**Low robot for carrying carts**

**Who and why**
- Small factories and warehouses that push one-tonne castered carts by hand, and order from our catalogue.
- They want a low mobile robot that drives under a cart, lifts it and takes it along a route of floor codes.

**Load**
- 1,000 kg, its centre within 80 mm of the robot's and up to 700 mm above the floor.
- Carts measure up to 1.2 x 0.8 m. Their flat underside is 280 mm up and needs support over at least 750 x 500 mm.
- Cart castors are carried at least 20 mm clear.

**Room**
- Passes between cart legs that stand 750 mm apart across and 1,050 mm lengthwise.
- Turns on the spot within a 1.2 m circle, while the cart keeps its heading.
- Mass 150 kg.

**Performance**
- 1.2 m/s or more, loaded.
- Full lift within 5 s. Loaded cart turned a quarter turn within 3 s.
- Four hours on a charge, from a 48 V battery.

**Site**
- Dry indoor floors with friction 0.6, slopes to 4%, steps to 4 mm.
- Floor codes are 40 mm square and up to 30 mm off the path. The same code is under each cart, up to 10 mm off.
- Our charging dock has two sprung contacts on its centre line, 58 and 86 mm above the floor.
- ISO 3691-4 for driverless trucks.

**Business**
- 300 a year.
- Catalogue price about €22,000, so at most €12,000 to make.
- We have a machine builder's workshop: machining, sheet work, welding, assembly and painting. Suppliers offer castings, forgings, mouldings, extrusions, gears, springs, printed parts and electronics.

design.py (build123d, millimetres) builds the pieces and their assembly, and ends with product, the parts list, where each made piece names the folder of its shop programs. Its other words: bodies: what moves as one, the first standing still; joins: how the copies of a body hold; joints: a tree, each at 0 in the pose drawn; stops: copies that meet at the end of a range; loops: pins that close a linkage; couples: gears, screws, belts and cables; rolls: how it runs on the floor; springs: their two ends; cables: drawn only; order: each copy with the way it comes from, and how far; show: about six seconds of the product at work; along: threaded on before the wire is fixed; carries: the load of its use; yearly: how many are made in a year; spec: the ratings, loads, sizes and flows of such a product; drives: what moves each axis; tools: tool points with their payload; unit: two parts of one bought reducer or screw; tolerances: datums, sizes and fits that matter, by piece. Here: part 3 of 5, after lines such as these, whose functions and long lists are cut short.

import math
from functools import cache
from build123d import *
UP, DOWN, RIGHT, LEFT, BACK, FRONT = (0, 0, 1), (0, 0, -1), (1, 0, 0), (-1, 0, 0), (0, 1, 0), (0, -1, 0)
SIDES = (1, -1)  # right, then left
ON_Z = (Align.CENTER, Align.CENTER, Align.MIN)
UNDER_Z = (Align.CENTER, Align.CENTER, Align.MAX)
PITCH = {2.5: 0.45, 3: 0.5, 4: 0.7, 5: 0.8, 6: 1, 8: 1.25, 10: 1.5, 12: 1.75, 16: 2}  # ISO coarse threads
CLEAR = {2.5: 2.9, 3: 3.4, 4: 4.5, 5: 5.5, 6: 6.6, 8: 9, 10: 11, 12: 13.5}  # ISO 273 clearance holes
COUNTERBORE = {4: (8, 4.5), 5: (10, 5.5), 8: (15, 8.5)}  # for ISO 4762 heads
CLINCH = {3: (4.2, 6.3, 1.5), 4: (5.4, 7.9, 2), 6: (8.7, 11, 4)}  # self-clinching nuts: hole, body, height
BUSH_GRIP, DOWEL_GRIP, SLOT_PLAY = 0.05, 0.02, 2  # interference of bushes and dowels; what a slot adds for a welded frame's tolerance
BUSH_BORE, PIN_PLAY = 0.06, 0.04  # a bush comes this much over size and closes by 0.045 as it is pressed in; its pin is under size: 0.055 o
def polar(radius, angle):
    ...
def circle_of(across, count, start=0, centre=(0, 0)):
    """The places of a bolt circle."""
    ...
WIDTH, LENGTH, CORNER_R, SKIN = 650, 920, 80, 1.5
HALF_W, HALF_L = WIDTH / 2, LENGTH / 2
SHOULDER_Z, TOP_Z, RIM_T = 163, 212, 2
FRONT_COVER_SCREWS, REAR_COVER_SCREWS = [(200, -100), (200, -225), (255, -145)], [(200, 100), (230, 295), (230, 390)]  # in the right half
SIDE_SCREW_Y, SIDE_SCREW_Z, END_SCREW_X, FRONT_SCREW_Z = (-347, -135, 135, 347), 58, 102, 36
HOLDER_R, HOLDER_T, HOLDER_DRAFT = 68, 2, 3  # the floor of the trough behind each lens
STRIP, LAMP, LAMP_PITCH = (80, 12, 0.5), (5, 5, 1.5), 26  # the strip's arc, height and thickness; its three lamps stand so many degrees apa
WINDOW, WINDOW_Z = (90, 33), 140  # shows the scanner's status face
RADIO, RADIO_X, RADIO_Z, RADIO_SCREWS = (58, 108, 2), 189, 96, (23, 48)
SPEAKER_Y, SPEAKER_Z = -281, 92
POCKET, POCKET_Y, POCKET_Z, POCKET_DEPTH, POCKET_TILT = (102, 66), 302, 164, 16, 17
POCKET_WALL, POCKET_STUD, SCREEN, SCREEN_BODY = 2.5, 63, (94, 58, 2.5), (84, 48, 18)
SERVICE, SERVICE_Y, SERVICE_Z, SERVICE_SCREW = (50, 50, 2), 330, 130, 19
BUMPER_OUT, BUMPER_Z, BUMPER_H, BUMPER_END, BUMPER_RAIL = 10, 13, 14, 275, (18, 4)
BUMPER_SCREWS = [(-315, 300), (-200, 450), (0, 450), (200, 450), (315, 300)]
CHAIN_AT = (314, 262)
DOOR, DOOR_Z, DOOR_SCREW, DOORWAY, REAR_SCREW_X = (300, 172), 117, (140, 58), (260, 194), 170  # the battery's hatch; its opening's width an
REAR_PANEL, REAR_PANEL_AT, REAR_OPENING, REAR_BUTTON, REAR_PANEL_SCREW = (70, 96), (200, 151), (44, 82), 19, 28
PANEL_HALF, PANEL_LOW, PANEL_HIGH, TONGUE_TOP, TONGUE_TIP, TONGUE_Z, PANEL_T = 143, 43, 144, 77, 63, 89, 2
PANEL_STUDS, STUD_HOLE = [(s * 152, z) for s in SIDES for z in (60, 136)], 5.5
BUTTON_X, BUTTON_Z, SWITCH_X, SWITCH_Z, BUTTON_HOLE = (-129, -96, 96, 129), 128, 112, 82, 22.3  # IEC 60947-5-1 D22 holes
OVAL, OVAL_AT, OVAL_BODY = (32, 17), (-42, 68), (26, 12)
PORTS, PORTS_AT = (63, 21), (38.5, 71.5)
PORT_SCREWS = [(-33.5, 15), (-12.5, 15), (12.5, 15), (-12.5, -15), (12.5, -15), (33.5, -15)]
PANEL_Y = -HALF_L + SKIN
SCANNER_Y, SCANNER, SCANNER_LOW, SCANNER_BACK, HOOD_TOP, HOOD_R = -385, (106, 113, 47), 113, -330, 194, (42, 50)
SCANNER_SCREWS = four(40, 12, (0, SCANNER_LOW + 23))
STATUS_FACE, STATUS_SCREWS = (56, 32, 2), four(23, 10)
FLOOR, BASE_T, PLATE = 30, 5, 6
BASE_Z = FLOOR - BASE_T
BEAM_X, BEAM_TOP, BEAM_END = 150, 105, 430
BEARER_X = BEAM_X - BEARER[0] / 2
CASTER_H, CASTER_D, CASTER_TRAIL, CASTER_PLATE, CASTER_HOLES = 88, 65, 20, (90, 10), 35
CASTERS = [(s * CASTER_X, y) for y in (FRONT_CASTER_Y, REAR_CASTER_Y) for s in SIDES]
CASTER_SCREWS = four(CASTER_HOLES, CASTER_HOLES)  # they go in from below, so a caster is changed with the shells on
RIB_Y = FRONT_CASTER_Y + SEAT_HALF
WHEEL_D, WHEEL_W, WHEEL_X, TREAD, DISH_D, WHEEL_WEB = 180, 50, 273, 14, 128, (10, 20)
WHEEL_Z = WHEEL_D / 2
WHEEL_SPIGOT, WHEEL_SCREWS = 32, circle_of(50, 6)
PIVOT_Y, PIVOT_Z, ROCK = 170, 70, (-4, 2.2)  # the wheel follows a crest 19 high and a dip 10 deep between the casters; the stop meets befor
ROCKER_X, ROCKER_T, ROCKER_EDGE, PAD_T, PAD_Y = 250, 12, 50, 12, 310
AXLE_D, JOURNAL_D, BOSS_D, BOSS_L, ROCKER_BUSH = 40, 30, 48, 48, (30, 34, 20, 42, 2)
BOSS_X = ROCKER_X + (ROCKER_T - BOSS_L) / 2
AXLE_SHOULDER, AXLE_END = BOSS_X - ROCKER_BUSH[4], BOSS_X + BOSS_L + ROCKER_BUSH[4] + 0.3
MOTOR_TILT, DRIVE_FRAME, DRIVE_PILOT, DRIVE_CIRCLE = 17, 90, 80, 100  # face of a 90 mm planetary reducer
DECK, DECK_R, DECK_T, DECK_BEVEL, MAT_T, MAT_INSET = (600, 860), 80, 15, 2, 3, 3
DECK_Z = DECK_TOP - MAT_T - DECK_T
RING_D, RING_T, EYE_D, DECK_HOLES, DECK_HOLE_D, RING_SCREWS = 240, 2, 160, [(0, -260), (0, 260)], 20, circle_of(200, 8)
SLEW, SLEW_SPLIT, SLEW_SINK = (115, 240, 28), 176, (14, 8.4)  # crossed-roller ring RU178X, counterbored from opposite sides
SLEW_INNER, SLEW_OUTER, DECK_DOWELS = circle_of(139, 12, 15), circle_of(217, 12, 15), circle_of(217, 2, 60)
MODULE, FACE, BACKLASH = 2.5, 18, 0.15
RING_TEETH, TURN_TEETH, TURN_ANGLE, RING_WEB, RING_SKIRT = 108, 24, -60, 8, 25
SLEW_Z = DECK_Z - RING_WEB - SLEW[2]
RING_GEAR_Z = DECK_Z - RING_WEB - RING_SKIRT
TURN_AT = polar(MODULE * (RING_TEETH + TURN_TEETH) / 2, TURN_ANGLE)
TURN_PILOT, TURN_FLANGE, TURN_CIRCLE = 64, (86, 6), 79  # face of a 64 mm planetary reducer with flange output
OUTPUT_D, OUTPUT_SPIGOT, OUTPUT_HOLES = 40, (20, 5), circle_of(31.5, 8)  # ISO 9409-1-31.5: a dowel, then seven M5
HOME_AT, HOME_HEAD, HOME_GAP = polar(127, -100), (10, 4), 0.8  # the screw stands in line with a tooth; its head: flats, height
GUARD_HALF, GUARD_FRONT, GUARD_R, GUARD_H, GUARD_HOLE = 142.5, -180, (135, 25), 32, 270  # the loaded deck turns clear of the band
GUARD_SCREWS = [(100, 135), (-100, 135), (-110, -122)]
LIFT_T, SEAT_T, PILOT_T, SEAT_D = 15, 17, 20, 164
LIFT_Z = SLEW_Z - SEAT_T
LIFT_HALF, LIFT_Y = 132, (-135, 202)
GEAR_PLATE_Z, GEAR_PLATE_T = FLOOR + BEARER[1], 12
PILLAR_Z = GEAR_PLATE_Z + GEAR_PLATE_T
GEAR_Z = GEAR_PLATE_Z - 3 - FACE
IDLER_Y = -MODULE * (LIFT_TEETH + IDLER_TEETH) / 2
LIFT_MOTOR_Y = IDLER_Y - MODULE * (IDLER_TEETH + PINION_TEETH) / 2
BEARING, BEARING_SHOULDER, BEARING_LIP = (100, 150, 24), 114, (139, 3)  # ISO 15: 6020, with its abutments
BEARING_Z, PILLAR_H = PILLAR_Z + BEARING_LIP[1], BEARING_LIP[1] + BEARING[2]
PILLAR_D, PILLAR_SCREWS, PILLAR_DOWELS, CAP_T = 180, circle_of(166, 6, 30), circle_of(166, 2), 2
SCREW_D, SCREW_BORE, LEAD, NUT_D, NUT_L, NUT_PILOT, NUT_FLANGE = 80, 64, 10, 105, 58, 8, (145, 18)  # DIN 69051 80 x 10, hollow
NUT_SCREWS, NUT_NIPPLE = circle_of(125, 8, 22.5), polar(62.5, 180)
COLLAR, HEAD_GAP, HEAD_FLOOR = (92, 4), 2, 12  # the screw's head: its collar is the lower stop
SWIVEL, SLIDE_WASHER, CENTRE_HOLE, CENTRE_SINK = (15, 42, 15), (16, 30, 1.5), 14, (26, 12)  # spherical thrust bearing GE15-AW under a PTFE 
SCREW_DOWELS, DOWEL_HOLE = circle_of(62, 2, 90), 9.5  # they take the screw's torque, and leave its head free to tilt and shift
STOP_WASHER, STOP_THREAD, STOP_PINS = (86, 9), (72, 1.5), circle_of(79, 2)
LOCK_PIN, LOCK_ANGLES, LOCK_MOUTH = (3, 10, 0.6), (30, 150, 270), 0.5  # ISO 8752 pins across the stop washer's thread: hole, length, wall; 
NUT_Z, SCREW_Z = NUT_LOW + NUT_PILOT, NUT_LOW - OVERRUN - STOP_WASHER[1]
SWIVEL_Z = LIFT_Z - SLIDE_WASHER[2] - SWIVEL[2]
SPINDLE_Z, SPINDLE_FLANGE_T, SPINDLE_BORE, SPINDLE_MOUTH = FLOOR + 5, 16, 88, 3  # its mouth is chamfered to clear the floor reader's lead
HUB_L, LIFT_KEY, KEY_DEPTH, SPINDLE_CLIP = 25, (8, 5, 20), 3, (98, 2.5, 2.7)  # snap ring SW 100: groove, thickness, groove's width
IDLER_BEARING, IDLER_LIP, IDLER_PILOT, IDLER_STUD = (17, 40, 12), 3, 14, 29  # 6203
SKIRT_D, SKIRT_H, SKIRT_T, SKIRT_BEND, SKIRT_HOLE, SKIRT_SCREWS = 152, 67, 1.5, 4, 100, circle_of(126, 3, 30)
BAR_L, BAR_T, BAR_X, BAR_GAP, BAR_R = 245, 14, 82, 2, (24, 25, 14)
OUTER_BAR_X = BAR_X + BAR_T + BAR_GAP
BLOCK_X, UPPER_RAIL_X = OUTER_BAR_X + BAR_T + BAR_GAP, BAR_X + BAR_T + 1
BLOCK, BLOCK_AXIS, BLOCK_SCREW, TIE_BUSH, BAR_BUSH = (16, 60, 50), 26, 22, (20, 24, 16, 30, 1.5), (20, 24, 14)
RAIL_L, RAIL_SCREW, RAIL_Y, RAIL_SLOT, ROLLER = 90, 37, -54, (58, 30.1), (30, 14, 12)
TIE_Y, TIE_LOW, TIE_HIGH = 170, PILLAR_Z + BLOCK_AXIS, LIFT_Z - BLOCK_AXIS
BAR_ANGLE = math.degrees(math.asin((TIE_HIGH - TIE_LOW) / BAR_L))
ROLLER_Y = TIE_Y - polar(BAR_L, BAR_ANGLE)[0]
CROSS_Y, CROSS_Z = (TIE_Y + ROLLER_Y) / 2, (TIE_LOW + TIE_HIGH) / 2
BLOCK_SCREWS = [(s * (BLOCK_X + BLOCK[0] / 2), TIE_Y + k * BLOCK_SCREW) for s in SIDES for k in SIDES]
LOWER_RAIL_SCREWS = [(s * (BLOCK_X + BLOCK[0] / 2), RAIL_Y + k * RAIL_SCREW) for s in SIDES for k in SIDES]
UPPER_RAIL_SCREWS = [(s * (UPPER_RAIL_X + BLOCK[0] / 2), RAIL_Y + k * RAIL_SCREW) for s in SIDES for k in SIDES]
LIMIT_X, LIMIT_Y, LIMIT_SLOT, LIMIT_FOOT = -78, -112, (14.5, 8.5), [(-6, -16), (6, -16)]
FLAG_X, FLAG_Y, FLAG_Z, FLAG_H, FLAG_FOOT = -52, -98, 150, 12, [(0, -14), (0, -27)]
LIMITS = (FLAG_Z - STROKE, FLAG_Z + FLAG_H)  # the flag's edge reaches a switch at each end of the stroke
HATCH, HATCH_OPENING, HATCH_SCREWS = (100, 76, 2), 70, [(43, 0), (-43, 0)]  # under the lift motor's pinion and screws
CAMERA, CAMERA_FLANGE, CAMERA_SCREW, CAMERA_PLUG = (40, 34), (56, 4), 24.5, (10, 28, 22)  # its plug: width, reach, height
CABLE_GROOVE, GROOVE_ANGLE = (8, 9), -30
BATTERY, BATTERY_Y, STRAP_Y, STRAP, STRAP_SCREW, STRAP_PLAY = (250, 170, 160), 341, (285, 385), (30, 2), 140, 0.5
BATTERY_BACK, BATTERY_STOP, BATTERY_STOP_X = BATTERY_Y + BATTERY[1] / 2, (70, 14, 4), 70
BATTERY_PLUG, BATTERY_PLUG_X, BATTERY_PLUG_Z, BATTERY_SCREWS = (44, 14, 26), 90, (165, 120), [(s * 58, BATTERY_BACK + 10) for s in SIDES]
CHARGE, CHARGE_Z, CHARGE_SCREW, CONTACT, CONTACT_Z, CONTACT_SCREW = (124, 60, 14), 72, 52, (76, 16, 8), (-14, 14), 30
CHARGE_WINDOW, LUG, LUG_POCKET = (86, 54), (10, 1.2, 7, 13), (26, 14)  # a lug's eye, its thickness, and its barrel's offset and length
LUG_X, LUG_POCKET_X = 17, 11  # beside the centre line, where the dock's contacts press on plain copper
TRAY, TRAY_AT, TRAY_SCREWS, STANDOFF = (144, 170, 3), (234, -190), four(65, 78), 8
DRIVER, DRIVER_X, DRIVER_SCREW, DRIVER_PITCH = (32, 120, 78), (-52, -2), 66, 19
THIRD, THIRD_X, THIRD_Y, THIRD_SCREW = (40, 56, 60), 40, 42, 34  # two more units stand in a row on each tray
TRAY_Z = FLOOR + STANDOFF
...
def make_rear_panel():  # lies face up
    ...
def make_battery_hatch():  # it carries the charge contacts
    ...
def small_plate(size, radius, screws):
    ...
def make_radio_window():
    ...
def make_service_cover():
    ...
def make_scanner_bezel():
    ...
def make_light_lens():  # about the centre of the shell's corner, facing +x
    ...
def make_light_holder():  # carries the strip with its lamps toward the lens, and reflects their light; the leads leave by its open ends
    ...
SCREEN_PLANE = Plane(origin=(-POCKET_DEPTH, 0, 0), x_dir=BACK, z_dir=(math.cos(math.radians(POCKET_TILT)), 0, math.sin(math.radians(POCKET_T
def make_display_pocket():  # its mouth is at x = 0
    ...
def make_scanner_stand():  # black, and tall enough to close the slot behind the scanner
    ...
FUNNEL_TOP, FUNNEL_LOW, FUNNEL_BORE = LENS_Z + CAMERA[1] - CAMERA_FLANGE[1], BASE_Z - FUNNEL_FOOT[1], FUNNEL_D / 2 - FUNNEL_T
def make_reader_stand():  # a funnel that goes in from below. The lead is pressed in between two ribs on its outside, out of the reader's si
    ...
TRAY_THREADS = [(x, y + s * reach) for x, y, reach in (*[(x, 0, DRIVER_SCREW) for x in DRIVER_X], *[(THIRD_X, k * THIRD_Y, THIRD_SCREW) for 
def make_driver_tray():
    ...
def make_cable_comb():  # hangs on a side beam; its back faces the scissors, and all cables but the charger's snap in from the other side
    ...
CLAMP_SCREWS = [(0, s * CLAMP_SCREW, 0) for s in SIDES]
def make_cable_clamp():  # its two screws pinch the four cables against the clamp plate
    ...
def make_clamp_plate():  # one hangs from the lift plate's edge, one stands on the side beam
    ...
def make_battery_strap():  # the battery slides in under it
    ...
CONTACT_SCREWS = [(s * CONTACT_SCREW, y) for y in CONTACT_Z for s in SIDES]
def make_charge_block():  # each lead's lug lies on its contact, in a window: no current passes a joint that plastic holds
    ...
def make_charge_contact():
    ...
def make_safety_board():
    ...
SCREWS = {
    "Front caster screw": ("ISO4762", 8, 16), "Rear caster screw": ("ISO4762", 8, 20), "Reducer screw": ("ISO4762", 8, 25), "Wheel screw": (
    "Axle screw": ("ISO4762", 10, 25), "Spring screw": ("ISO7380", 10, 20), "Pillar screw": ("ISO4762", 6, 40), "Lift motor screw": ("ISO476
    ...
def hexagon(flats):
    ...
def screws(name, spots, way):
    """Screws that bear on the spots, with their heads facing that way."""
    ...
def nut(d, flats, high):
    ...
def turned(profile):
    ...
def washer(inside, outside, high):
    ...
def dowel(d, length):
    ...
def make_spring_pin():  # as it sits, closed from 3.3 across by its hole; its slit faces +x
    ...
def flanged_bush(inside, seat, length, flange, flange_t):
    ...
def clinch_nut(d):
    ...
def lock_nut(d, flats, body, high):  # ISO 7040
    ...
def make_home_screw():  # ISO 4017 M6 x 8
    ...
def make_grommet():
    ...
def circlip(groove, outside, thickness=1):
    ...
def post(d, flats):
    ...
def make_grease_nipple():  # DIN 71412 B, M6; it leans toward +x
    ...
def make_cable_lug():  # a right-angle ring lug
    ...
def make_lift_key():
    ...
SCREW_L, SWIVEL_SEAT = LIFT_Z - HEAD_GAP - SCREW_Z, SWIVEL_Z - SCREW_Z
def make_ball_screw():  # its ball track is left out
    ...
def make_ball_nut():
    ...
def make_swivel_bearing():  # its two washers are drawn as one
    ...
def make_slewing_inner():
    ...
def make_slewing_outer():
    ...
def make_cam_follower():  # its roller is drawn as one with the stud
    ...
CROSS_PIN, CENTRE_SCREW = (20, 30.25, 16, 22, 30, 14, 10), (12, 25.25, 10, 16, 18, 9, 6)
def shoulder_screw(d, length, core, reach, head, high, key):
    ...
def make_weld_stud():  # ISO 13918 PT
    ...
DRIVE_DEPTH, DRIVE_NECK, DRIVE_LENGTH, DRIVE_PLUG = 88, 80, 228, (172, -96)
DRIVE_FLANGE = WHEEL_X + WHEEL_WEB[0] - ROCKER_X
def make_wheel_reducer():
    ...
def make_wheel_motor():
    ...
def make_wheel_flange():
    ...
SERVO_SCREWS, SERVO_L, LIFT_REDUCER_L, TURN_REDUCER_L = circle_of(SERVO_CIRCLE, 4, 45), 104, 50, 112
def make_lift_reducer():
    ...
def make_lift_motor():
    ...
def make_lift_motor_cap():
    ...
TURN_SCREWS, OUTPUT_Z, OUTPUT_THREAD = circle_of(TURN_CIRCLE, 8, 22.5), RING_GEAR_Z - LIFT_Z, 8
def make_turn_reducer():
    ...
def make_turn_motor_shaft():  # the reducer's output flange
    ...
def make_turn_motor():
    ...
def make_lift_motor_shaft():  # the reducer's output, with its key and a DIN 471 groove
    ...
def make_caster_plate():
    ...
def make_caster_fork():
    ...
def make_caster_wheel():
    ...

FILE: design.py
# ---- Electrics
def make_battery():
    back = BATTERY[1] / 2
    with BuildPart() as part:
        Box(*BATTERY, align=ON_Z)
        fillet(part.edges().filter_by(Axis.Y).group_by(Axis.Z)[-1], 4)
        with Locations(*[(s * BATTERY_PLUG_X, back, z - FLOOR) for s in SIDES for z in BATTERY_PLUG_Z]):
            Box(*BATTERY_PLUG, align=(Align.CENTER, Align.MIN, Align.CENTER))  # plugs: converter, dock, drives, hand charger with CAN
        with BuildSketch(Plane.XY.offset(BATTERY_PLUG_Z[0] - FLOOR)):
            add(strip([(-44, back), (-44, back + 26, 6), (44, back + 26, 6), (44, back)], 4))  # handle
        extrude(amount=10, both=True)
        with Locations((0, back, 0)):
            Box(160, 18, 3, align=(Align.CENTER, Align.MIN, Align.MIN))  # foot
        drill(at_z(shifted(BATTERY_SCREWS, (0, -BATTERY_Y)), 3), CLEAR[5], 3)
    return part.part


def footed(size, reach):
    """A housing on a foot with two M4 holes."""
    with BuildPart() as part:
        Box(*size, align=ON_Z)
        chamfer(part.edges().group_by(Axis.Z)[-1], 2)
        Box(size[0], 2 * reach + 12, 3, align=ON_Z)
        drill([(0, s * reach, 3) for s in SIDES], CLEAR[4], 3)
    return part.part


def sockets(top, pitch, count):
    """Adds rows of keyed sockets to the top of the housing being built."""
    with Locations((0, 0, top)), GridLocations(*pitch, *count):
        Box(pitch[0] - 3, pitch[1] - 3, 4, align=ON_Z)


def make_servo_driver():
    with BuildPart() as part:
        add(footed(DRIVER, DRIVER_SCREW))
        sockets(DRIVER[2], (17, DRIVER_PITCH), (1, 6))
    return part.part


def make_contactor():
    with BuildPart() as part:
        add(footed((36, 30, 10), THIRD_SCREW))
        Cylinder(THIRD[0] / 2 + 2, THIRD[2] - 6, align=ON_Z)
        with GridLocations(0, 24, 1, 2):
            Cylinder(6, THIRD[2], align=ON_Z)
    return part.part


def make_converter():
    return footed(THIRD, THIRD_SCREW)


def make_shunt_regulator():
    with BuildPart() as part:
        add(footed(THIRD, THIRD_SCREW))
        with Locations((THIRD[0] / 2, 0, THIRD[2] / 2)), GridLocations(0, 8, 1, 6):
            Box(20, 4, THIRD[2] - 12, mode=Mode.SUBTRACT)  # fins
    return part.part


BUS_PITCH = (18, 13)


def make_bus_block():
    with BuildPart() as part:
        add(footed((*THIRD[:2], THIRD[2] - 4), THIRD_SCREW))
        sockets(THIRD[2] - 4, BUS_PITCH, (2, 4))
    return part.part


def make_controller():
    with BuildPart() as part:
        add(footed(CONTROLLER, CONTROLLER_SCREW))
        sockets(CONTROLLER[2], CONTROLLER_PITCH, (3, 6))
    return part.part


SAFETY_THREADS = [(x, -SAFETY[1] / 2, z - FLOOR) for x, z in SAFETY_SCREWS]


def make_safety_controller():
    with BuildPart() as part:
        Box(*SAFETY, align=ON_Z)
        chamfer(part.edges().group_by(Axis.Z)[-1], 2)
        sockets(SAFETY[2], SAFETY_PITCH, (6, 3))
        drill(SAFETY_THREADS, 4, 8, BACK)
    return part.part


def make_shell_socket():  # drawn with its plug in
    return footed(SHELL_SOCKET, SOCKET_SCREW)


def make_code_reader():  # its plug swivels
    wide, reach, high = CAMERA_PLUG
    with BuildPart() as part:
        Cylinder(CAMERA[0] / 2, CAMERA[1], align=ON_Z)
        Cylinder(CAMERA_FLANGE[0] / 2, CAMERA_FLANGE[1], align=ON_Z)
        Box(reach - 0.5, wide, high, align=(Align.MIN, Align.CENTER, Align.MIN))
        drill(at_z(CAMERA_SCREWS, CAMERA_FLANGE[1]), CLEAR[3], CAMERA_FLANGE[1])
        drill([(0, 0, CAMERA[1])], 18, 2)
    return part.part


def make_scanner_body():
    with BuildPart() as part:
        with Locations((0, SCANNER_BACK - SCANNER[1] / 2, SCANNER_LOW)):
            Box(*SCANNER, align=ON_Z)
        fillet(part.edges().filter_by(Axis.Z).group_by(Axis.Y)[0], 14)
        drill([(x, SCANNER_BACK, z) for x, z in SCANNER_SCREWS], 5, 10, FRONT)
    return part.part


def make_scanner_hood():
    low = SCANNER_LOW + SCANNER[2]
    return turned([(0, low), (HOOD_R[0], low), (HOOD_R[0], SHOULDER_Z + 3), (HOOD_R[1], HOOD_TOP - 7), (HOOD_R[1], HOOD_TOP, 3), (0, HOOD_TOP)])


def make_scanner_display():
    return small_plate(STATUS_FACE, 3, [])


def make_status_screw():  # only its head
    with BuildPart() as part:
        revolve(section([(0, 0), (2, 0), (2, 1, 0.5), (0, 1)]), Axis.Z)
        extrude(Pos(0, 0, 1) * hexagon(1.5), 0.7, DOWN, mode=Mode.SUBTRACT)
    return part.part


def make_button():
    return turned([(0, -36), (10, -36), (10, -14), (11, -14), (11, 0), (12.5, 0), (12.5, 2.5, 1), (9, 2.5), (9, 1.2), (8, 1.2), (8, 2.5), (0, 2.5)])


SWITCH_BODY = [(0, -42), (10, -42), (10, -14), (11, -14), (11, 0)]


def make_stop_button():
    return turned([*SWITCH_BODY, (14, 0), (14, 2), (10, 2), (10, 6), (15, 6), (15, 9), (12, 10.5), (0, 11.5)])


def make_main_switch():
    with BuildPart() as part:
        revolve(section([*SWITCH_BODY, (23, 0), (23, 3, 1.5), (16, 3), (15, 6), (0, 6)]), Axis.Z)
        with BuildSketch():
            SlotOverall(34, 8)
        extrude(amount=11)
    return part.part


def barbs(half, wide):
    """The spring barb at each end of a snap-in unit, and its half width; the wall that they catch ends at z = 0."""
    for s in SIDES:
        yield Plane.XZ * outline([(s * (half - 2), 0), (s * (half + 0.7), 0), (s * half, -4), (s * (half - 2), -4)]), wide / 2


def make_oval_socket():
    with BuildPart() as part:
        with BuildSketch():
            SlotOverall(*OVAL)
        extrude(amount=2)
        with BuildSketch():
            SlotOverall(*OVAL_BODY)
        extrude(amount=-16)
        for barb, half in barbs(OVAL_BODY[0] / 2, 3):
            extrude(Pos(0, 0, -PANEL_T) * barb, half, both=True)
        drill([(s * 7, 0, 2) for s in SIDES], 4, 10)
    return part.part


def make_port_block():  # one USB and two RJ45 sockets; its flange lies behind the panel
    with BuildPart() as part:
        with Locations((0, 0, 1)):
            Box(*PORTS, 24, align=UNDER_Z)
        with Locations((0, 0, -PANEL_T)):
            Box(PORTS[0] + 12, PORTS[1] + 16, 4, align=UNDER_Z)
        with Locations((0, 0, 1)):
            with Locations((-PORTS[0] / 3, 0)):
                Box(12.5, 5.2, 10, align=UNDER_Z, mode=Mode.SUBTRACT)
            with Locations((0, 0), (PORTS[0] / 3, 0)):
                Box(11.9, 13, 14, align=UNDER_Z, mode=Mode.SUBTRACT)
        drill(at_z(PORT_SCREWS, -PANEL_T), 2.5, 4)
    return part.part


def make_display():
    with BuildPart() as part:
        add(small_plate(SCREEN, 3, []))
        Box(*SCREEN_BODY, align=UNDER_Z)
        for barb, half in barbs(SCREEN_BODY[0] / 2, 10):
            extrude(Pos(0, 0, -POCKET_WALL) * barb, half, both=True)
    return part.part


def make_display_glass():
    return small_plate((SCREEN[0] - 8, SCREEN[1] - 6, 0.6), 1, [])


def make_light_strip():  # its adhesive back lies on the holder
    arc, high, t = STRIP
    with BuildPart() as part:
        revolve(section(ring(2 * HOLDER_R, 2 * (HOLDER_R + t), -high / 2, high / 2)).rotate(Axis.Z, -arc / 2), Axis.Z, arc)
        with Locations(*[aim((*polar(HOLDER_R + t / 2, k * LAMP_PITCH), 0), (*polar(1, k * LAMP_PITCH), 0), UP) for k in (-1, 0, 1)]):
            Box(*LAMP[:2], LAMP[2] + t / 2, align=ON_Z)
    return part.part


def make_speaker():
    return turned([(0, 2), (20, 2), (20, 0), (22, 0), (22, 5), (12, 10), (12, 16), (0, 16)])


def make_antenna():
    return small_plate((30, 70, 3), 2, [])


SENSOR_L = 35


def make_proximity_switch():  # its nose is at z = 0
    return turned([(0, -SENSOR_L), (4, -SENSOR_L), (4, 0, 0.4), (0, 0)])


def make_bumper():  # the rear one; turned round, it is the front one
    top = BUMPER_Z + BUMPER_H
    rail = [(0, BASE_Z), (-BUMPER_RAIL[0], BASE_Z), (-BUMPER_RAIL[0], BASE_Z - BUMPER_RAIL[1]), (-2, BASE_Z - BUMPER_RAIL[1])]
    with BuildPart() as part:
        with BuildLine() as path:
            FilletPolyline((HALF_W, BUMPER_END), (HALF_W, HALF_L), (-HALF_W, HALF_L), (-HALF_W, BUMPER_END), radius=CORNER_R)
        sweep(Plane.XZ.offset(-BUMPER_END) * Pos(HALF_W, 0) * outline([*rail, (-2, BUMPER_Z), (BUMPER_OUT, BUMPER_Z, 6), (BUMPER_OUT, top, 6), (0, top)]), path.line)
        drill(at_z(BUMPER_SCREWS, BASE_Z), CLEAR[4], BUMPER_RAIL[1])
    return part.part


def make_static_chain():  # reaches the floor; its links are drawn as one
    with BuildPart() as part:
        with BuildSketch():
            with Locations((4, 0)):
                SlotOverall(20, 10)
        extrude(amount=-1.5)
        for k in range(3):
            with Locations((11, 0, -4.8 - 7.8 * k)):
                Torus(3.4, 1, rotation=(0, 90, 0) if k % 2 else (90, 0, 0))
        drill([(0, 0, 0)], CLEAR[4], 1.5)
    return part.part


# ---- Places
def outward(s, x, y=0.0, z=0.0, across=None):
    """A place on the right (1) or left (-1) side that faces away from the middle."""
    return aim((s * x, y, z), (s, 0, 0), across)


def inward(s, x, y=0.0, z=0.0):
    return aim((s * x, y, z), (-s, 0, 0))


def on_panel(x, z, depth=0.0):
    return aim((x, PANEL_Y + depth, z), FRONT)


def copies(shape, places):
    return [place * shape for place in places]


def standing(spots, z):
    return [Pos(x, y, z) for x, y in spots]


def side_screws(name, x, spots):
    """Screws on both sides at (y, z), heads outward."""
    return [one for s in SIDES for one in screws(name, [(s * x, y, z) for y, z in spots], (s, 0, 0))]


OVER, ROUND = Rot(0, 180, 0), Rot(0, 0, 180)
DRIVES = [outward(s, ROCKER_X, 0, WHEEL_Z, (0, *polar(1, MOTOR_TILT))) for s in SIDES]
WHEEL_MOTORS = [drive * Pos(0, 0, -DRIVE_DEPTH / 2) * Rot(90 * s, 0, 0) * Pos(0, 0, DRIVE_DEPTH / 2) for drive, s in zip(DRIVES, SIDES)]  # plugs upward, clear of the cable lanes
WHEELS = [outward(s, WHEEL_X, 0, WHEEL_Z) for s in SIDES]
TRAYS = [Pos(TRAY_AT[0], TRAY_AT[1], TRAY_Z), Pos(-TRAY_AT[0], TRAY_AT[1], TRAY_Z) * ROUND]
LIFT_MOTOR, TURN_MOTOR = aim((0, LIFT_MOTOR_Y, PILLAR_Z), DOWN), Pos(*TURN_AT, LIFT_Z)
OUTPUT_AT = TURN_MOTOR * Rot(0, 0, 180 / TURN_TEETH)  # a gap of the pinion faces a tooth of the ring gear
BARS = [aim((x if s > 0 else -x - BAR_T, TIE_Y, z), RIGHT, (0, *polar(1, 180 - rise * BAR_ANGLE))) for x, z, rise in ((BAR_X, TIE_LOW, 1), (OUTER_BAR_X, TIE_HIGH, -1)) for s in SIDES]
GUIDE_X = BLOCK_X + BLOCK[0] / 2
POCKET_AT = Pos(HALF_W - SKIN, POCKET_Y, POCKET_Z)
CHARGE_Y = HALF_L - CHARGE[2]
CHARGE_AT, REAR_PANEL_PLACE = aim((0, CHARGE_Y, CHARGE_Z), BACK, LEFT), aim((REAR_PANEL_AT[0], HALF_L - SKIN, REAR_PANEL_AT[1]), BACK, LEFT)
LUGS = [aim((LUG_X, HALF_L, CHARGE_Z + z), FRONT, LEFT) for z in CONTACT_Z]
REAR_BUTTONS = [REAR_PANEL_PLACE * Pos(0, s * REAR_BUTTON) for s in SIDES]  # stop, brake release
CLAMPS = [Pos(LIFT_HALF + CLAMP_PLATE_T, LOOP_Y[0], LOOP_Z[0]), Pos(BEAM_X - CLAMP_PLATE_T, LOOP_Y[1], LOOP_Z[1]) * ROUND]
NIPPLES = [  # ball nut, lift gears, slewing bearing, turntable gears
    aim((*NUT_NIPPLE, NUT_Z + NUT_FLANGE[1]), UP, LEFT), aim((*GEAR_NIPPLE, PILLAR_Z), UP, (-1, -1, 0)), aim((0, SLEW[0] / 2 - 0.2, SLEW_Z + SLEW[2] / 2), FRONT, UP),
    aim((TURN_AT[0], GUARD_FRONT - CLINCH[6][2], RING_GEAR_Z + FACE / 2), FRONT),
]
STATUS_AT, SAFETY_Y = aim((0, SCANNER_BACK - SCANNER[1], WINDOW_Z), FRONT), RIB_Y + PLATE + SAFETY[1] / 2
BOARD_Z, HOME_Z, LIMIT_NOSE = FLOOR + STANDOFF, RING_GEAR_Z - HOME_HEAD[1] - HOME_GAP, FLAG_Y - 4  # the limit switches see 3 far, and stand 2 off their flag
PANEL_HOLES = [*[(x, BUTTON_Z) for x in BUTTON_X], (-SWITCH_X, SWITCH_Z), (SWITCH_X, SWITCH_Z)]
STUDS = [*[aim((x, PANEL_Y, z), BACK) for x, z in PANEL_STUDS], *[inward(1, HALF_W - SKIN, POCKET_Y + s * POCKET_STUD, POCKET_Z) for s in SIDES]]
STUD_SEATS = [stud * Pos(0, 0, PANEL_T if k < len(PANEL_STUDS) else POCKET_WALL) for k, stud in enumerate(STUDS)]
CENTRE_SEAT = LIFT_Z + PILOT_T - CENTRE_SINK[1]

if __name__ == "__main__":
    idler_seat = Pos(0, IDLER_Y, GEAR_Z + FACE - IDLER_LIP - IDLER_BEARING[2])
    shell_tab, button = make_shell_tab(), make_button()
    assembly = Compound(children=[
        Pos(0, 0, BASE_Z) * make_base_plate(),  # Base plate-1
        *copies(make_side_beam(), [Pos(BEAM_X, 0, FLOOR), Pos(-BEAM_X - PLATE, 0, FLOOR)]),  # Side beam
        Pos(0, RIB_Y, FLOOR) * make_cross_rib(),  # Cross rib-1
        *copies(make_bearer(), [Pos(s * BEARER_X, 0, FLOOR) for s in SIDES]),  # Bearer
        *copies(make_caster_seat(), [Pos(*CASTERS[0], FLOOR), Pos(*CASTERS[1], FLOOR) * ROUND]),  # Caster seat
        Pos(0, PIVOT_Y, FLOOR) * make_axle_beam(),  # Axle beam-1
        *copies(make_stub_axle(), [outward(s, STUB_X, PIVOT_Y, PIVOT_Z, UP) for s in SIDES]),  # Stub axle
        *copies(shell_tab, [Pos(s * (HALF_W - SKIN), y, FLOOR) * Rot(0, 0, -90 * s) for s in SIDES for y in SIDE_SCREW_Y]),  # Shell tab
        *copies(shell_tab, [Pos(s * REAR_SCREW_X, HALF_L - SKIN, FLOOR) for s in SIDES]),  # Shell tab
        *copies(make_panel_tab(), [Pos(s * END_SCREW_X, PANEL_Y + PANEL_T, FLOOR) * ROUND for s in SIDES]),  # Panel tab
        *copies(make_battery_stop(), [Pos(s * BATTERY_STOP_X, BATTERY_Y - BATTERY[1] / 2 - 1, FLOOR) for s in SIDES]),  # Battery stop
        *copies(make_caster_plate(), standing(CASTERS, 0)),  # Caster plate
        *copies(make_caster_fork(), standing(CASTERS, 0)),  # Caster fork
        *copies(make_caster_wheel(), [aim((x, y + CASTER_TRAIL, CASTER_D / 2), RIGHT) for x, y in CASTERS]),  # Caster wheel
        *screws("Front caster screw", [(*p, CASTER_H - CASTER_PLATE[1]) for c in CASTERS[:2] for p in shifted(CASTER_SCREWS, c)], DOWN),  # Front caster screw
        *screws("Rear caster screw", [(*p, CASTER_H - CASTER_PLATE[1]) for c in CASTERS[2:] for p in shifted(CASTER_SCREWS, c)], DOWN),  # Rear caster screw
        *copies(make_rocker_plate(), [Pos(ROCKER_X, 0, 0), Pos(-ROCKER_X - ROCKER_T, 0, 0)]),  # Rocker plate
        *copies(make_rocker_boss(), [outward(s, BOSS_X, PIVOT_Y, PIVOT_Z) for s in SIDES]),  # Rocker boss
        *copies(make_caster_pad(), [Pos(*CASTERS[2], CASTER_H), Pos(*CASTERS[3], CASTER_H + PAD_T) * OVER]),  # Caster pad
        *copies(flanged_bush(*ROCKER_BUSH), [p for s in SIDES for p in (inward(s, BOSS_X, PIVOT_Y, PIVOT_Z), outward(s, BOSS_X + BOSS_L, PIVOT_Y, PIVOT_Z))]),  # Rocker bush
        *copies(washer(10.5, 40, 4), [outward(s, AXLE_END, PIVOT_Y, PIVOT_Z) for s in SIDES]),  # Axle washer
        *side_screws("Axle screw", AXLE_END + 4, [(PIVOT_Y, PIVOT_Z)]),  # Axle screw
        *copies(make_rocker_spring(), standing(SPRINGS, FLOOR)),  # Rocker spring
        *screws("Spring screw", at_z(SPRINGS, CASTER_H + PAD_T), UP),  # Spring screw
        *screws("Spring seat screw", at_z(SPRINGS, FLOOR), UP),  # Spring seat screw
        *copies(make_wheel_reducer(), DRIVES),  # Wheel reducer
        *copies(make_wheel_motor(), WHEEL_MOTORS),  # Wheel motor
        *copies(make_wheel_flange(), [outward(s, ROCKER_X, 0, WHEEL_Z) for s in SIDES]),  # Wheel flange
        *side_screws("Reducer screw", ROCKER_X + ROCKER_T, DRIVE_SCREWS),  # Reducer screw
        *copies(make_wheel_hub(), WHEELS),  # Wheel hub
        *copies(make_tyre(), WHEELS),  # Tyre
        *side_screws("Wheel screw", WHEEL_X + WHEEL_WEB[1], shifted(WHEEL_SCREWS, (0, WHEEL_Z))),  # Wheel screw
        Pos(0, 0, GEAR_PLATE_Z) * make_gear_plate(),  # Gear plate-1
        *screws("Gear plate screw", at_z(GEAR_PLATE_SCREWS, PILLAR_Z), UP),  # Gear plate screw
        *copies(dowel(8, 24), standing(GEAR_PLATE_DOWELS, PILLAR_Z - 24)),  # Gear plate dowel
        Pos(0, 0, PILLAR_Z) * make_pillar(),  # Pillar-1
        Pos(0, 0, PILLAR_Z + PILLAR_H) * make_pillar_cap(),  # Pillar cap-1
        *screws("Pillar screw", at_z(PILLAR_SCREWS, PILLAR_Z + PILLAR_H + CAP_T), UP),  # Pillar screw
        *copies(dowel(6, 20), standing(PILLAR_DOWELS, PILLAR_Z - 10)),  # Pillar dowel
        Pos(0, 0, BEARING_Z) * turned(ring(125.1, BEARING[1], 0, BEARING[2], 1)),  # Spindle outer ring-1
        Pos(0, 0, BEARING_Z) * turned(ring(BEARING[0], 125, 0, BEARING[2], 1)),  # Spindle inner ring-1
        Pos(0, 0, SPINDLE_Z) * make_spindle(),  # Spindle-1
        Pos(BEARING[0] / 2 - KEY_DEPTH, 0, SPINDLE_Z + KEY_AT) * make_lift_key(),  # Lift key-1
        Pos(0, 0, GEAR_Z) * make_lift_gear(),  # Lift gear-1
        Pos(0, 0, CLIP_Z) * Rot(0, 0, 180) * circlip(SPINDLE_CLIP[0], 104.8, SPINDLE_CLIP[1]),  # Spindle circlip-1
        Pos(0, IDLER_Y, GEAR_Z) * make_idler_gear(),  # Idler gear-1
        idler_seat * washer(24.5, IDLER_BEARING[1], IDLER_BEARING[2]),  # Idler outer ring-1
        idler_seat * washer(IDLER_BEARING[0], 24.4, IDLER_BEARING[2]),  # Idler inner ring-1
        Pos(0, IDLER_Y, GEAR_PLATE_Z) * make_idler_axle(),  # Idler axle-1
        idler_seat * Pos(0, 0, -1) * circlip(CLIP_GROOVE[0], 21.5),  # Idler circlip-1
        Pos(0, IDLER_Y, PILLAR_Z) * washer(13, 24, 2.5),  # Idler washer-1
        Pos(0, IDLER_Y, PILLAR_Z + 2.5) * nut(12, 18, 10.8),  # Idler nut-1
        LIFT_MOTOR * make_lift_reducer(),  # Lift reducer-1
        LIFT_MOTOR * make_lift_motor(),  # Lift motor-1
        Pos(0, LIFT_MOTOR_Y, PILLAR_Z + LIFT_REDUCER_L + SERVO_L) * make_lift_motor_cap(),  # Lift motor cap-1
        LIFT_MOTOR * make_lift_motor_shaft(),  # Lift motor shaft-1
        *screws("Lift motor screw", at_z(LIFT_MOTOR_SCREWS, GEAR_PLATE_Z + COUNTERBORE[5][1]), DOWN),  # Lift motor screw
        Pos(0, LIFT_MOTOR_Y, GEAR_Z) * make_lift_pinion(),  # Lift pinion-1
        Pos(0, LIFT_MOTOR_Y, GEAR_Z - 1) * circlip(13.4, 18),  # Pinion circlip-1
        Pos(0, 0, NUT_Z) * make_ball_nut(),  # Ball nut-1
        *screws("Ball nut screw", at_z(NUT_SCREWS, NUT_Z + NUT_FLANGE[1]), UP),  # Ball nut screw
        Pos(0, 0, SCREW_Z) * make_ball_screw(),  # Ball screw-1
        Pos(0, 0, SCREW_Z) * make_stop_washer(),  # Stop washer-1

        *copies(make_spring_pin(), [Pos(0, 0, SCREW_Z) * hole.offset(-LOCK_MOUTH).location for hole in LOCK_HOLES]),  # Spring pin
        *copies(dowel(8, 24), standing(SCREW_DOWELS, LIFT_Z - HEAD_GAP - 12)),  # Screw dowel
        Pos(0, 0, SWIVEL_Z) * make_swivel_bearing(),  # Swivel bearing-1
        Pos(0, 0, SWIVEL_Z + SWIVEL[2]) * washer(*SLIDE_WASHER),  # Slide washer-1
        Pos(0, 0, CENTRE_SEAT) * washer(13, 24, 0.5),  # Centre washer-1
        Pos(0, 0, SWIVEL_Z + CENTRE_SCREW[1]) * shoulder_screw(*CENTRE_SCREW),  # Centre screw-1
        *copies(make_grease_nipple(), NIPPLES),  # Grease nipple
        aim((0, TIE_Y, TIE_LOW), RIGHT) * make_tie_shaft(),  # Tie shaft-1
        aim((0, TIE_Y, TIE_HIGH), RIGHT) * make_upper_tie_shaft(),  # Upper tie shaft-1
        *copies(make_scissor_bar(), BARS),  # Scissor bar
        *copies(washer(BAR_BUSH[0] + BUSH_BORE, BAR_BUSH[1] + BUSH_GRIP, BAR_BUSH[2]), [bar * Pos(BAR_L / 2, 0, 0) for bar in BARS]),  # Bar bush
        *copies(make_cam_follower(), [outward(s, x + BAR_T, ROLLER_Y, z) for x, z in ((BAR_X, TIE_HIGH), (OUTER_BAR_X, TIE_LOW)) for s in SIDES]),  # Cam follower
        *copies(nut(12, 18, 6), [inward(s, x, ROLLER_Y, z) for x, z in ((BAR_X, TIE_HIGH), (OUTER_BAR_X, TIE_LOW)) for s in SIDES]),  # Follower nut
        *copies(shoulder_screw(*CROSS_PIN), [inward(s, BAR_X, CROSS_Y, CROSS_Z) for s in SIDES]),  # Cross pin
        *copies(washer(20.2, 36, 1.5), [outward(s, BAR_X + BAR_T, CROSS_Y, CROSS_Z) for s in SIDES]),  # Thrust washer
        *copies(washer(17, 30, 3), [outward(s, BAR_X + CROSS_PIN[1], CROSS_Y, CROSS_Z) for s in SIDES]),  # Cross pin washer
        *copies(lock_nut(16, 24, 14.8, 19.6), [outward(s, BAR_X + CROSS_PIN[1] + 3, CROSS_Y, CROSS_Z) for s in SIDES]),  # Cross pin nut
        *copies(make_pivot_block(), [Pos(s * GUIDE_X, TIE_Y, z) * turn for z, turn in ((PILLAR_Z, Rot()), (LIFT_Z, OVER)) for s in SIDES]),  # Pivot block
        *copies(flanged_bush(*TIE_BUSH), [inward(s, BLOCK_X, TIE_Y, z) for z in (TIE_LOW, TIE_HIGH) for s in SIDES]),  # Tie bush
        *copies(make_roller_rail(), [Pos(s * (x + BLOCK[0] / 2), RAIL_Y, z) * turn for x, z, turn in ((BLOCK_X, PILLAR_Z, Rot()), (UPPER_RAIL_X, LIFT_Z, OVER)) for s in SIDES]),  # Roller rail
        *screws("Lower guide screw", at_z(BLOCK_SCREWS + LOWER_RAIL_SCREWS, GEAR_PLATE_Z), DOWN),  # Lower guide screw
        *screws("Upper guide screw", at_z(BLOCK_SCREWS + UPPER_RAIL_SCREWS, LIFT_Z + LIFT_T - COUNTERBORE[8][1]), UP),  # Upper guide screw
        Pos(0, 0, LIFT_Z) * make_lift_plate(),  # Lift plate-1
        aim((0, 0, LIFT_Z), DOWN) * make_skirt(),  # Skirt-1
        *screws("Skirt screw", at_z(SKIRT_SCREWS, LIFT_Z - SKIRT_T), DOWN),  # Skirt screw
        Pos(FLAG_X, FLAG_Y, LIFT_Z) * make_limit_flag(),  # Limit flag-1
        *screws("Flag screw", at_z(FLAG_SCREWS, LIFT_Z - 2), DOWN),  # Flag screw
        Pos(LIMIT_X, LIMIT_Y, PILLAR_Z) * make_limit_bracket(),  # Limit bracket-1
        *screws("Limit bracket screw", at_z(LIMIT_SCREWS, PILLAR_Z + 3), UP),  # Limit bracket screw
        *copies(make_proximity_switch(), [aim((LIMIT_X, LIMIT_NOSE, z), BACK) for z in LIMITS]),  # Proximity switch
        Pos(*HOME_AT, HOME_Z) * make_proximity_switch(),  # Home switch-1
        *copies(nut(8, 13, 4), [*[aim((LIMIT_X, LIMIT_Y - 3, z), FRONT) for z in LIMITS], Pos(*HOME_AT, LIFT_Z - 4), *[aim((LIMIT_X, LIMIT_Y, z), BACK) for z in LIMITS]]),  # Switch nut
        TURN_MOTOR * make_turn_reducer(),  # Turn reducer-1
        TURN_MOTOR * make_turn_motor(),  # Turn motor-1
        OUTPUT_AT * make_turn_motor_shaft(),  # Turn motor shaft-1
        *screws("Turn motor screw", at_z(TURN_MOTOR_SCREWS, LIFT_Z + LIFT_T - COUNTERBORE[4][1]), UP),  # Turn motor screw
        OUTPUT_AT * Pos(0, 0, OUTPUT_Z) * make_turn_pinion(),  # Turn pinion-1
        OUTPUT_AT * Pos(*OUTPUT_HOLES[0], OUTPUT_Z - 6) * dowel(5, 16),  # Pinion dowel-1
        *screws("Pinion screw", [(OUTPUT_AT * Pos(x, y, OUTPUT_Z + FACE)).position for x, y in OUTPUT_HOLES[1:]], UP),  # Pinion screw
        Pos(0, 0, SLEW_Z) * make_slewing_inner(),  # Slewing inner ring-1
        Pos(0, 0, SLEW_Z) * make_slewing_outer(),  # Slewing outer ring-1
        *screws("Slewing screw", at_z(SLEW_INNER, SLEW_Z + SLEW[2] - SLEW_SINK[1]), UP),  # Slewing screw
        Pos(0, 0, RING_GEAR_Z) * make_ring_gear(),  # Ring gear-1
        *copies(dowel(6, 16), standing(DECK_DOWELS, DECK_Z - RING_WEB)),  # Deck dowel
        aim((*HOME_AT, RING_GEAR_Z), DOWN) * make_home_screw(),  # Home screw-1
        Pos(0, 0, LIFT_Z + LIFT_T) * make_guard_floor(),  # Guard floor-1
        Pos(0, 0, LIFT_Z + LIFT_T + SKIN) * make_guard_band(),  # Guard band-1
        NIPPLES[3] * Pos(0, 0, -CLINCH[6][2]) * clinch_nut(6),  # Guard nut-1
        *screws("Guard screw", at_z(GUARD_SCREWS, LIFT_Z + LIFT_T + SKIN), UP),  # Guard screw
        Pos(0, 0, DECK_Z) * make_deck(),  # Deck-1
        *screws("Deck screw", at_z(SLEW_OUTER, SLEW_Z + SLEW_SINK[1]), DOWN),  # Deck screw
        Pos(0, 0, DECK_Z + DECK_T) * make_deck_mat(),  # Deck mat-1
        Pos(0, 0, DECK_Z + DECK_T) * make_deck_ring(),  # Deck ring-1
        *screws("Ring screw", at_z(RING_SCREWS, DECK_Z + DECK_T + RING_T), UP),  # Ring screw
        *copies(make_code_reader(), [aim((0, 0, LIFT_Z + PILOT_T), UP, polar(1, GROOVE_ANGLE)), aim((0, 0, LENS_Z + CAMERA[1]), DOWN, polar(1, SLOT_ANGLE))]),  # Code reader
        *screws("Reader screw", at_z(UPPER_CAMERA_SCREWS, LIFT_Z + PILOT_T + CAMERA_FLANGE[1]) + at_z(LOWER_CAMERA_SCREWS, LENS_Z + CAMERA[1]), UP),  # Reader screw
        make_reader_stand(),  # Reader stand-1
        *screws("Reader stand screw", at_z(FUNNEL_SCREWS, FUNNEL_LOW), DOWN),  # Reader stand screw
        Pos(0, BATTERY_Y, FLOOR) * make_battery(),  # Battery-1
        *screws("Battery screw", at_z(BATTERY_SCREWS, FLOOR + 3), UP),  # Battery screw
        *copies(make_battery_strap(), [Pos(0, y, FLOOR) for y in STRAP_Y]),  # Battery strap
        *screws("Strap screw", at_z(STRAP_SCREWS, FLOOR + STRAP[1]), UP),  # Strap screw
        CHARGE_AT * make_charge_block(),  # Charge block-1
        *copies(make_charge_contact(), [CHARGE_AT * Pos(0, y, CHARGE[2]) for y in CONTACT_Z]),  # Charge contact
        *screws("Contact screw", [(x, CHARGE_Y, CHARGE_Z + z) for x, z in CONTACT_SCREWS], FRONT),  # Contact screw
        *copies(make_cable_lug(), LUGS),  # Cable lug
        *copies(washer(5.3, 11, 1.2), [lug * Pos(0, 0, LUG[1]) for lug in LUGS]),  # Lug washer
        *screws("Lug screw", [(lug * Pos(0, 0, LUG[1] + 1.2)).position for lug in LUGS], FRONT),  # Lug screw
        aim((0, HALF_L, 0), BACK, LEFT) * make_battery_hatch(),  # Battery hatch-1
        *screws("Battery hatch screw", [(x, HALF_L + SKIN, z) for x, z in DOOR_SPOTS], BACK),  # Battery hatch screw
        *screws("Charge block screw", [(s * CHARGE_SCREW, HALF_L + SKIN, CHARGE_Z) for s in SIDES], BACK),  # Charge block screw
        *copies(washer(5.3, 10, 1), [aim((s * CHARGE_SCREW, CHARGE_Y, CHARGE_Z), FRONT) for s in SIDES]),  # Charge block washer
        *copies(lock_nut(5, 8, 4.7, 6.2), [aim((s * CHARGE_SCREW, CHARGE_Y - 1, CHARGE_Z), FRONT) for s in SIDES]),  # Charge block nut
        *copies(post(4, 7), standing(TRAY_POSTS, FLOOR)),  # Tray post
        *copies(make_driver_tray(), TRAYS),  # Driver tray
        *screws("Tray screw", at_z(TRAY_POSTS, TRAY_Z + TRAY[2]), UP),  # Tray screw
        *copies(make_servo_driver(), [tray * Pos(x, 0, TRAY[2]) for tray in TRAYS for x in DRIVER_X]),  # Servo driver
        TRAYS[0] * Pos(THIRD_X, -THIRD_Y, TRAY[2]) * make_converter(),  # Converter-1
        TRAYS[0] * Pos(THIRD_X, THIRD_Y, TRAY[2]) * make_shunt_regulator(),  # Shunt regulator-1
        TRAYS[1] * Pos(THIRD_X, -THIRD_Y, TRAY[2]) * make_contactor(),  # Contactor-1
        TRAYS[1] * Pos(THIRD_X, THIRD_Y, TRAY[2]) * make_bus_block(),  # Bus block-1
        *screws("Driver screw", [(tray * Pos(x, y, TRAY[2] + 3)).position for tray in TRAYS for x, y in TRAY_THREADS], UP),  # Driver screw
        *copies(post(3, 5.5), standing(shifted(BOARD_SCREWS, BOARD_AT), FLOOR)),  # Board post
        Pos(*BOARD_AT, BOARD_Z) * make_safety_board(),  # Safety board-1
        *screws("Board screw", at_z(shifted(BOARD_SCREWS, BOARD_AT), BOARD_Z + BOARD[2]), UP),  # Board screw
        Pos(*CONTROLLER_AT, FLOOR) * make_controller(),  # Controller-1
        *screws("Controller screw", at_z(CONTROLLER_SCREWS, FLOOR + 3), UP),  # Controller screw
        Pos(0, SAFETY_Y, FLOOR) * make_safety_controller(),  # Safety controller-1
        *screws("Safety screw", [(x, RIB_Y, z) for x, z in SAFETY_SCREWS], FRONT),  # Safety screw
        *copies(make_shell_socket(), [Pos(*spot, FLOOR) * Rot(0, 0, 90) for spot in SOCKETS_AT]),  # Shell socket
        *screws("Socket screw", at_z(SOCKET_SCREWS, FLOOR + 3), UP),  # Socket screw
        Pos(0, SCANNER_BACK, FLOOR) * make_scanner_stand(),  # Scanner stand-1
        *screws("Scanner stand screw", at_z(shifted(STAND_FOOT, (0, SCANNER_BACK)), FLOOR + 3), UP),  # Scanner stand screw
        make_scanner_body(),  # Scanner body-1
        Pos(0, SCANNER_Y, 0) * make_scanner_hood(),  # Scanner hood-1
        STATUS_AT * make_scanner_display(),  # Scanner display-1
        *copies(make_status_screw(), [STATUS_AT * Pos(x, y, STATUS_FACE[2]) for x, y in STATUS_SCREWS]),  # Status screw
        *screws("Scanner screw", [(x, SCANNER_BACK + 3, z) for x, z in SCANNER_SCREWS], BACK),  # Scanner screw
        make_front_wall(),  # Front wall-1
        make_shoulder(),  # Shoulder-1
        *copies(make_upper_wall(), [Pos(0, 0, SHOULDER_Z), Pos(0, 0, WALL_TOP) * OVER]),  # Upper wall
        make_front_rim(),  # Front rim-1
        make_rear_wall(),  # Rear wall-1
        make_rear_rim(),  # Rear rim-1
        *copies(make_weld_stud(), STUDS),  # Weld stud
        *copies(washer(3.2, 9, 0.8), STUD_SEATS),  # Stud washer
        *copies(nut(3, 5.5, 2.4), [seat * Pos(0, 0, 0.8) for seat in STUD_SEATS]),  # Stud nut
        *copies(clinch_nut(3), [*[aim((x, PANEL_Y, z), BACK) for x, z in RADIO_SPOTS], *[inward(-1, HALF_W - SKIN, y, z) for y, z in SERVICE_SPOTS]]),  # Wall nut
        *copies(clinch_nut(4), [aim(spot, DOWN) for spot in at_z(cover_spots(FRONT_COVER_SCREWS + REAR_COVER_SCREWS), WALL_TOP)]),  # Rim nut
        *copies(clinch_nut(4), [tray * aim((x, y, 0), DOWN) for tray in TRAYS for x, y in TRAY_THREADS]),  # Tray nut
        *copies(turned(ring(3, 4, -4, 0)), standing(LOWER_CAMERA_SCREWS, FUNNEL_TOP)),  # Reader nut
        *copies(clinch_nut(3), [REAR_PANEL_PLACE * aim((x, y, -PANEL_T), DOWN) for x, y in REAR_PANEL_SCREWS]),  # Panel nut
        *copies(clinch_nut(4), [aim((x, HALF_L - SKIN, z), FRONT) for x, z in DOOR_SPOTS]),  # Hatch nut
        *copies(make_clamp_plate(), [CLAMPS[0], CLAMPS[1] * Rot(180, 0, 0)]),  # Clamp plate
        *screws("Clamp plate screw", [(x + CLAMP_PLATE_T, y, z + LIFT_Z) for x, y, z in LIFT_CLAMP_SCREWS], RIGHT),  # Clamp plate screw
        *screws("Clamp plate screw", [(BEAM_X - CLAMP_PLATE_T, y, z) for y, z in BEAM_CLAMP_SCREWS], LEFT),  # Clamp plate screw
        *copies(make_cable_clamp(), CLAMPS),  # Cable clamp
        *[one for clamp, way in zip(CLAMPS, (RIGHT, LEFT)) for one in screws("Clamp screw", [(clamp * Pos(CLAMP[0], y)).position for _, y, _ in CLAMP_SCREWS], way)],  # Clamp screw
        *copies(make_cable_comb(), [Pos(0, y, 0) * turn for turn in (Rot(), ROUND) for y in COMB_Y]),  # Cable comb
        *side_screws("Comb screw", BEAM_X + PLATE, COMB_SCREWS),  # Comb screw
        *copies(make_grommet(), standing(BUMPER_LEADS, BASE_Z)),  # Grommet
        Pos(0, LIFT_MOTOR_Y, BASE_Z - HATCH[2]) * make_motor_hatch(),  # Motor hatch-1
        *screws("Hatch screw", at_z(shifted(HATCH_SCREWS, (0, LIFT_MOTOR_Y)), BASE_Z - HATCH[2]), DOWN),  # Hatch screw
        *side_screws("Shell screw", HALF_W, [(y, SIDE_SCREW_Z) for y in SIDE_SCREW_Y]),  # Shell screw
        *screws("Shell screw", [(s * REAR_SCREW_X, HALF_L, SIDE_SCREW_Z) for s in SIDES], BACK),  # Shell screw
        *screws("Front screw", [(s * END_SCREW_X, -HALF_L, FRONT_SCREW_Z) for s in SIDES], FRONT),  # Front screw
        Pos(0, 0, TOP_Z) * make_front_cover(),  # Front cover-1
        Pos(0, 0, TOP_Z) * make_rear_cover(),  # Rear cover-1
        *screws("Cover screw", at_z(cover_spots(FRONT_COVER_SCREWS + REAR_COVER_SCREWS), TOP_Z + SKIN), UP),  # Cover screw
        Pos(0, 0, SHOULDER_Z) * make_scanner_bezel(),  # Scanner bezel-1
        on_panel(0, 0) * make_control_panel(),  # Control panel-1
        on_panel(*PANEL_HOLES[0]) * button,  # Red button-1
        *copies(button, [*[on_panel(*PANEL_HOLES[k]) for k in (1, 3)], REAR_BUTTONS[1]]),  # Plain button
        on_panel(*PANEL_HOLES[2]) * button,  # Green button-1
        *copies(make_stop_button(), [on_panel(*PANEL_HOLES[4]), REAR_BUTTONS[0]]),  # Stop button
        on_panel(*PANEL_HOLES[5]) * make_main_switch(),  # Main switch-1
        *copies(washer(22, 28, 4), [place * Pos(0, 0, -PANEL_T - 4) for place in (*[on_panel(x, z) for x, z in PANEL_HOLES], *REAR_BUTTONS)]),  # Button nut
        REAR_PANEL_PLACE * make_rear_panel(),  # Rear panel-1
        on_panel(*OVAL_AT) * make_oval_socket(),  # Oval socket-1
        on_panel(*PORTS_AT) * make_port_block(),  # Port block-1
        *screws("Port screw", [(x, PANEL_Y, z) for x, z in shifted(PORT_SCREWS, PORTS_AT)], FRONT),  # Port screw
        *copies(make_radio_window(), [on_panel(s * RADIO_X, RADIO_Z, -SKIN) for s in SIDES]),  # Radio window
        *copies(make_antenna(), [on_panel(s * RADIO_X, RADIO_Z, 3 - SKIN) for s in SIDES]),  # Antenna
        *screws("Window screw", [(x, -HALF_L - RADIO[2], z) for x, z in RADIO_SPOTS], FRONT),  # Window screw
        outward(-1, HALF_W, SERVICE_Y, SERVICE_Z) * make_service_cover(),  # Service cover-1
        *screws("Window screw", [(-HALF_W - SERVICE[2], y, z) for y, z in SERVICE_SPOTS], LEFT),  # Window screw
        *screws("Window screw", [(x, HALF_L, z) for x, z in shifted(REAR_PANEL_SCREWS, REAR_PANEL_AT)], BACK),  # Window screw
        *copies(make_light_lens(), LIGHTS),  # Light lens
        *copies(make_light_holder(), LIGHTS),  # Light holder
        *copies(make_light_strip(), LIGHTS),  # Light strip
        inward(1, HALF_W - SKIN, SPEAKER_Y, SPEAKER_Z) * make_speaker(),  # Speaker-1
        POCKET_AT * make_display_pocket(),  # Display pocket-1
        POCKET_AT * SCREEN_PLANE.location * make_display(),  # Display-1
        POCKET_AT * SCREEN_PLANE.location * Pos(0, 0, SCREEN[2]) * make_display_glass(),  # Display glass-1
        *copies(make_bumper(), [ROUND, Rot()]),  # Bumper
        *screws("Bumper screw", at_z(BUMPER_SPOTS, BASE_Z - BUMPER_RAIL[1]), DOWN),  # Bumper screw
        Pos(*CHAIN_AT, BASE_Z) * make_static_chain(),  # Static chain-1
        *screws("Chain screw", [(*CHAIN_AT, BASE_Z - 1.5)], DOWN),  # Chain screw
    ])


# ---- The product
def some(name, first=1, last=None, step=1):
    """The names of copies first to last."""
    return [f"{name}-{k}" for k in range(first, (last or first) + 1, step)]


def firsts(*names):
    return [f"{name}-1" for name in names]


def made(material, finish, *names):
    return {name: {"folder": name.lower().replace(" ", "_"), "material": material, "finish": finish} for name in names}


def thread(d, start, end, male=False, pitch=None):
    return {"male": male, "d": d, "pitch": pitch or PITCH[d], "from": list(start), "to": list(end)}

def tapped(spots, d, z, depth):
    return [thread(d, (x, y, z), (x, y, z - depth)) for x, y in spots]


def bought(name, finish, grams=None, threads=None, **more):
    return {"bought": name, "finish": finish, **({"grams": grams} if grams else {}), **({"threads": threads} if threads else {}), **more}


WHITE, BLACK, ZINC = "#ecebe4 paint", "#17181b paint", "zinc steel"
WHEEL_DRIVE = "servo gearmotor 48 V 750 W 3000 rpm with 24 V 5 N m brake and sin/cos safety encoder, right-angle planetary reducer 18:1, flange output"
LIFT_DRIVE = "servo gearmotor 48 V 400 W 3000 rpm with 24 V 2 N m brake and absolute encoder, planetary reducer 10:1"
TURN_DRIVE = "servo gearmotor 48 V 400 W 3000 rpm with 24 V 2 N m brake and encoder, right-angle planetary reducer 40:1, flange output for 50 N m rated, 150 peak and 125 of tilt"
CASTER, BALL_SCREW = "twin-wheel swivel castor 65 mm, cast nylon, 600 kg", "hollow ball screw 80 x 10 with flanged nut and wipers, ends machined"
SLEWING, LASER_SCANNER = "sealed crossed-roller slewing bearing RU178X, 115 x 240 x 28", "safety laser scanner 24 V 4 W, PL d, 270 degrees, 3 m, two OSSDs, eight switchable fields"
SPINDLE_BEARING, SCREEN_UNIT = "sealed ball bearing 6020-2RS, 100 x 150 x 24, greased for life", "snap-in panel display 3.5 inch, 24 V 2 W"
PANEL_THREAD = [thread(22, (0, 0, 0), (0, 0, -14), True, 1)]


def shoulder_thread(d, length, core, reach, *head):
    return [thread(core, (0, 0, -length), (0, 0, -length - reach), True)]


PIECES = {
    **made("structural steel S355", WHITE, "Base plate", "Side beam", "Cross rib", "Bearer", "Caster seat", "Axle beam", "Stub axle", "Shell tab", "Panel tab", "Battery stop"),
    **made("structural steel S355", BLACK, "Rocker plate", "Rocker boss", "Caster pad"),
    **made("structural steel S355", ZINC, "Tie shaft", "Upper tie shaft", "Scissor bar", "Clamp plate"),
    **made("structural steel S355", "blackened steel", "Gear plate"),
    **made("steel C45", "blackened steel", "Pillar", "Spindle", "Idler axle", "Pivot block"),
    **made("alloy steel 42CrMo4", "blackened steel", "Lift gear", "Idler gear", "Lift pinion", "Turn pinion", "Ring gear", "Stop washer"),  # bought tempered
    **made("wear steel 450 HB", "blackened steel", "Roller rail"),
    **made("spring steel", "blackened steel", "Rocker spring"),
    **made("aluminium 6061-T6", "aluminium", "Wheel hub", "Deck ring"),
    **made("aluminium 6061-T6", BLACK, "Lift plate", "Deck"),
    **made("aluminium 5052-H32", "aluminium", "Skirt", "Driver tray"),
    **made("TPU", "#2b2f33 rubber", "Tyre"),  # polyurethane, 95 Shore A
    **made("rubber NBR", "#29272b rubber", "Deck mat"),
    **made("aluminium 5052-H32", WHITE, "Front wall", "Rear wall", "Shoulder", "Upper wall", "Front rim", "Rear rim", "Battery hatch"),
    **made("aluminium 5052-H32", "#34363f paint", "Front cover", "Rear cover"),
    **made("steel DC01", BLACK, "Control panel", "Rear panel", "Scanner stand", "Service cover", "Guard floor", "Guard band"),
    **made("steel DC01", ZINC, "Limit bracket", "Limit flag", "Pillar cap", "Battery strap", "Motor hatch"),
    **made("ABS", "#16191d plastic", "Radio window", "Scanner bezel"),
    **made("PC", "#9fe6ff plastic", "Light lens"),
    **made("PC", "white plastic", "Light holder"),
    **made("PA12", "#ecebe4 plastic", "Display pocket"),
    **made("ABS", "black plastic", "Reader stand"),
    **made("acetal (POM)", "black plastic", "Charge block", "Cable comb", "Cable clamp"),
    **made("copper", "copper", "Charge contact"),
    **made("FR4", "green plastic", "Safety board"),
    # Screws go in with medium threadlocker. It cracks ABS, so those of the reader stand, the floor reader and the radio windows have a dry nylon patch instead.
    **{name: {"bought": f"{standard} M{d}x{length}"} for name, (standard, d, length) in SCREWS.items()},
    "Wheel reducer": bought(WHEEL_DRIVE, "aluminium", 3000, tapped(circle_of(DRIVE_CIRCLE, 4, 45), 8, 0, 16)),
    "Wheel motor": bought(WHEEL_DRIVE, BLACK, 3000),
    "Wheel flange": bought(WHEEL_DRIVE, "steel", 900, tapped(WHEEL_SCREWS, 8, DRIVE_FLANGE, 14)),
    "Lift reducer": bought(LIFT_DRIVE, "aluminium", 750, tapped(SERVO_SCREWS, 5, 0, 12)),
    "Lift motor": bought(LIFT_DRIVE, BLACK, 1450),
    "Lift motor cap": bought(LIFT_DRIVE, "steel", 100),
    "Lift motor shaft": bought(LIFT_DRIVE, "steel", 90),
    "Turn reducer": bought(TURN_DRIVE, BLACK, 1650, tapped(TURN_SCREWS, 4, 0, TURN_FLANGE[1])),
    "Turn motor": bought(TURN_DRIVE, BLACK, 1500),
    "Turn motor shaft": bought(TURN_DRIVE, "steel", 300, tapped(OUTPUT_HOLES[1:], 5, OUTPUT_Z, OUTPUT_THREAD)),
    "Caster plate": bought(CASTER, ZINC, 420),
    "Caster fork": bought(CASTER, ZINC, 550),
    "Caster wheel": bought(CASTER, "dark grey plastic", 450),
    "Ball screw": bought(BALL_SCREW, "steel", 2300, [thread(STOP_THREAD[0], (0, 0, 0), (0, 0, STOP_WASHER[1]), True, STOP_THREAD[1]), *tapped([(0, 0)], 10, SWIVEL_SEAT, HEAD_FLOOR)]),
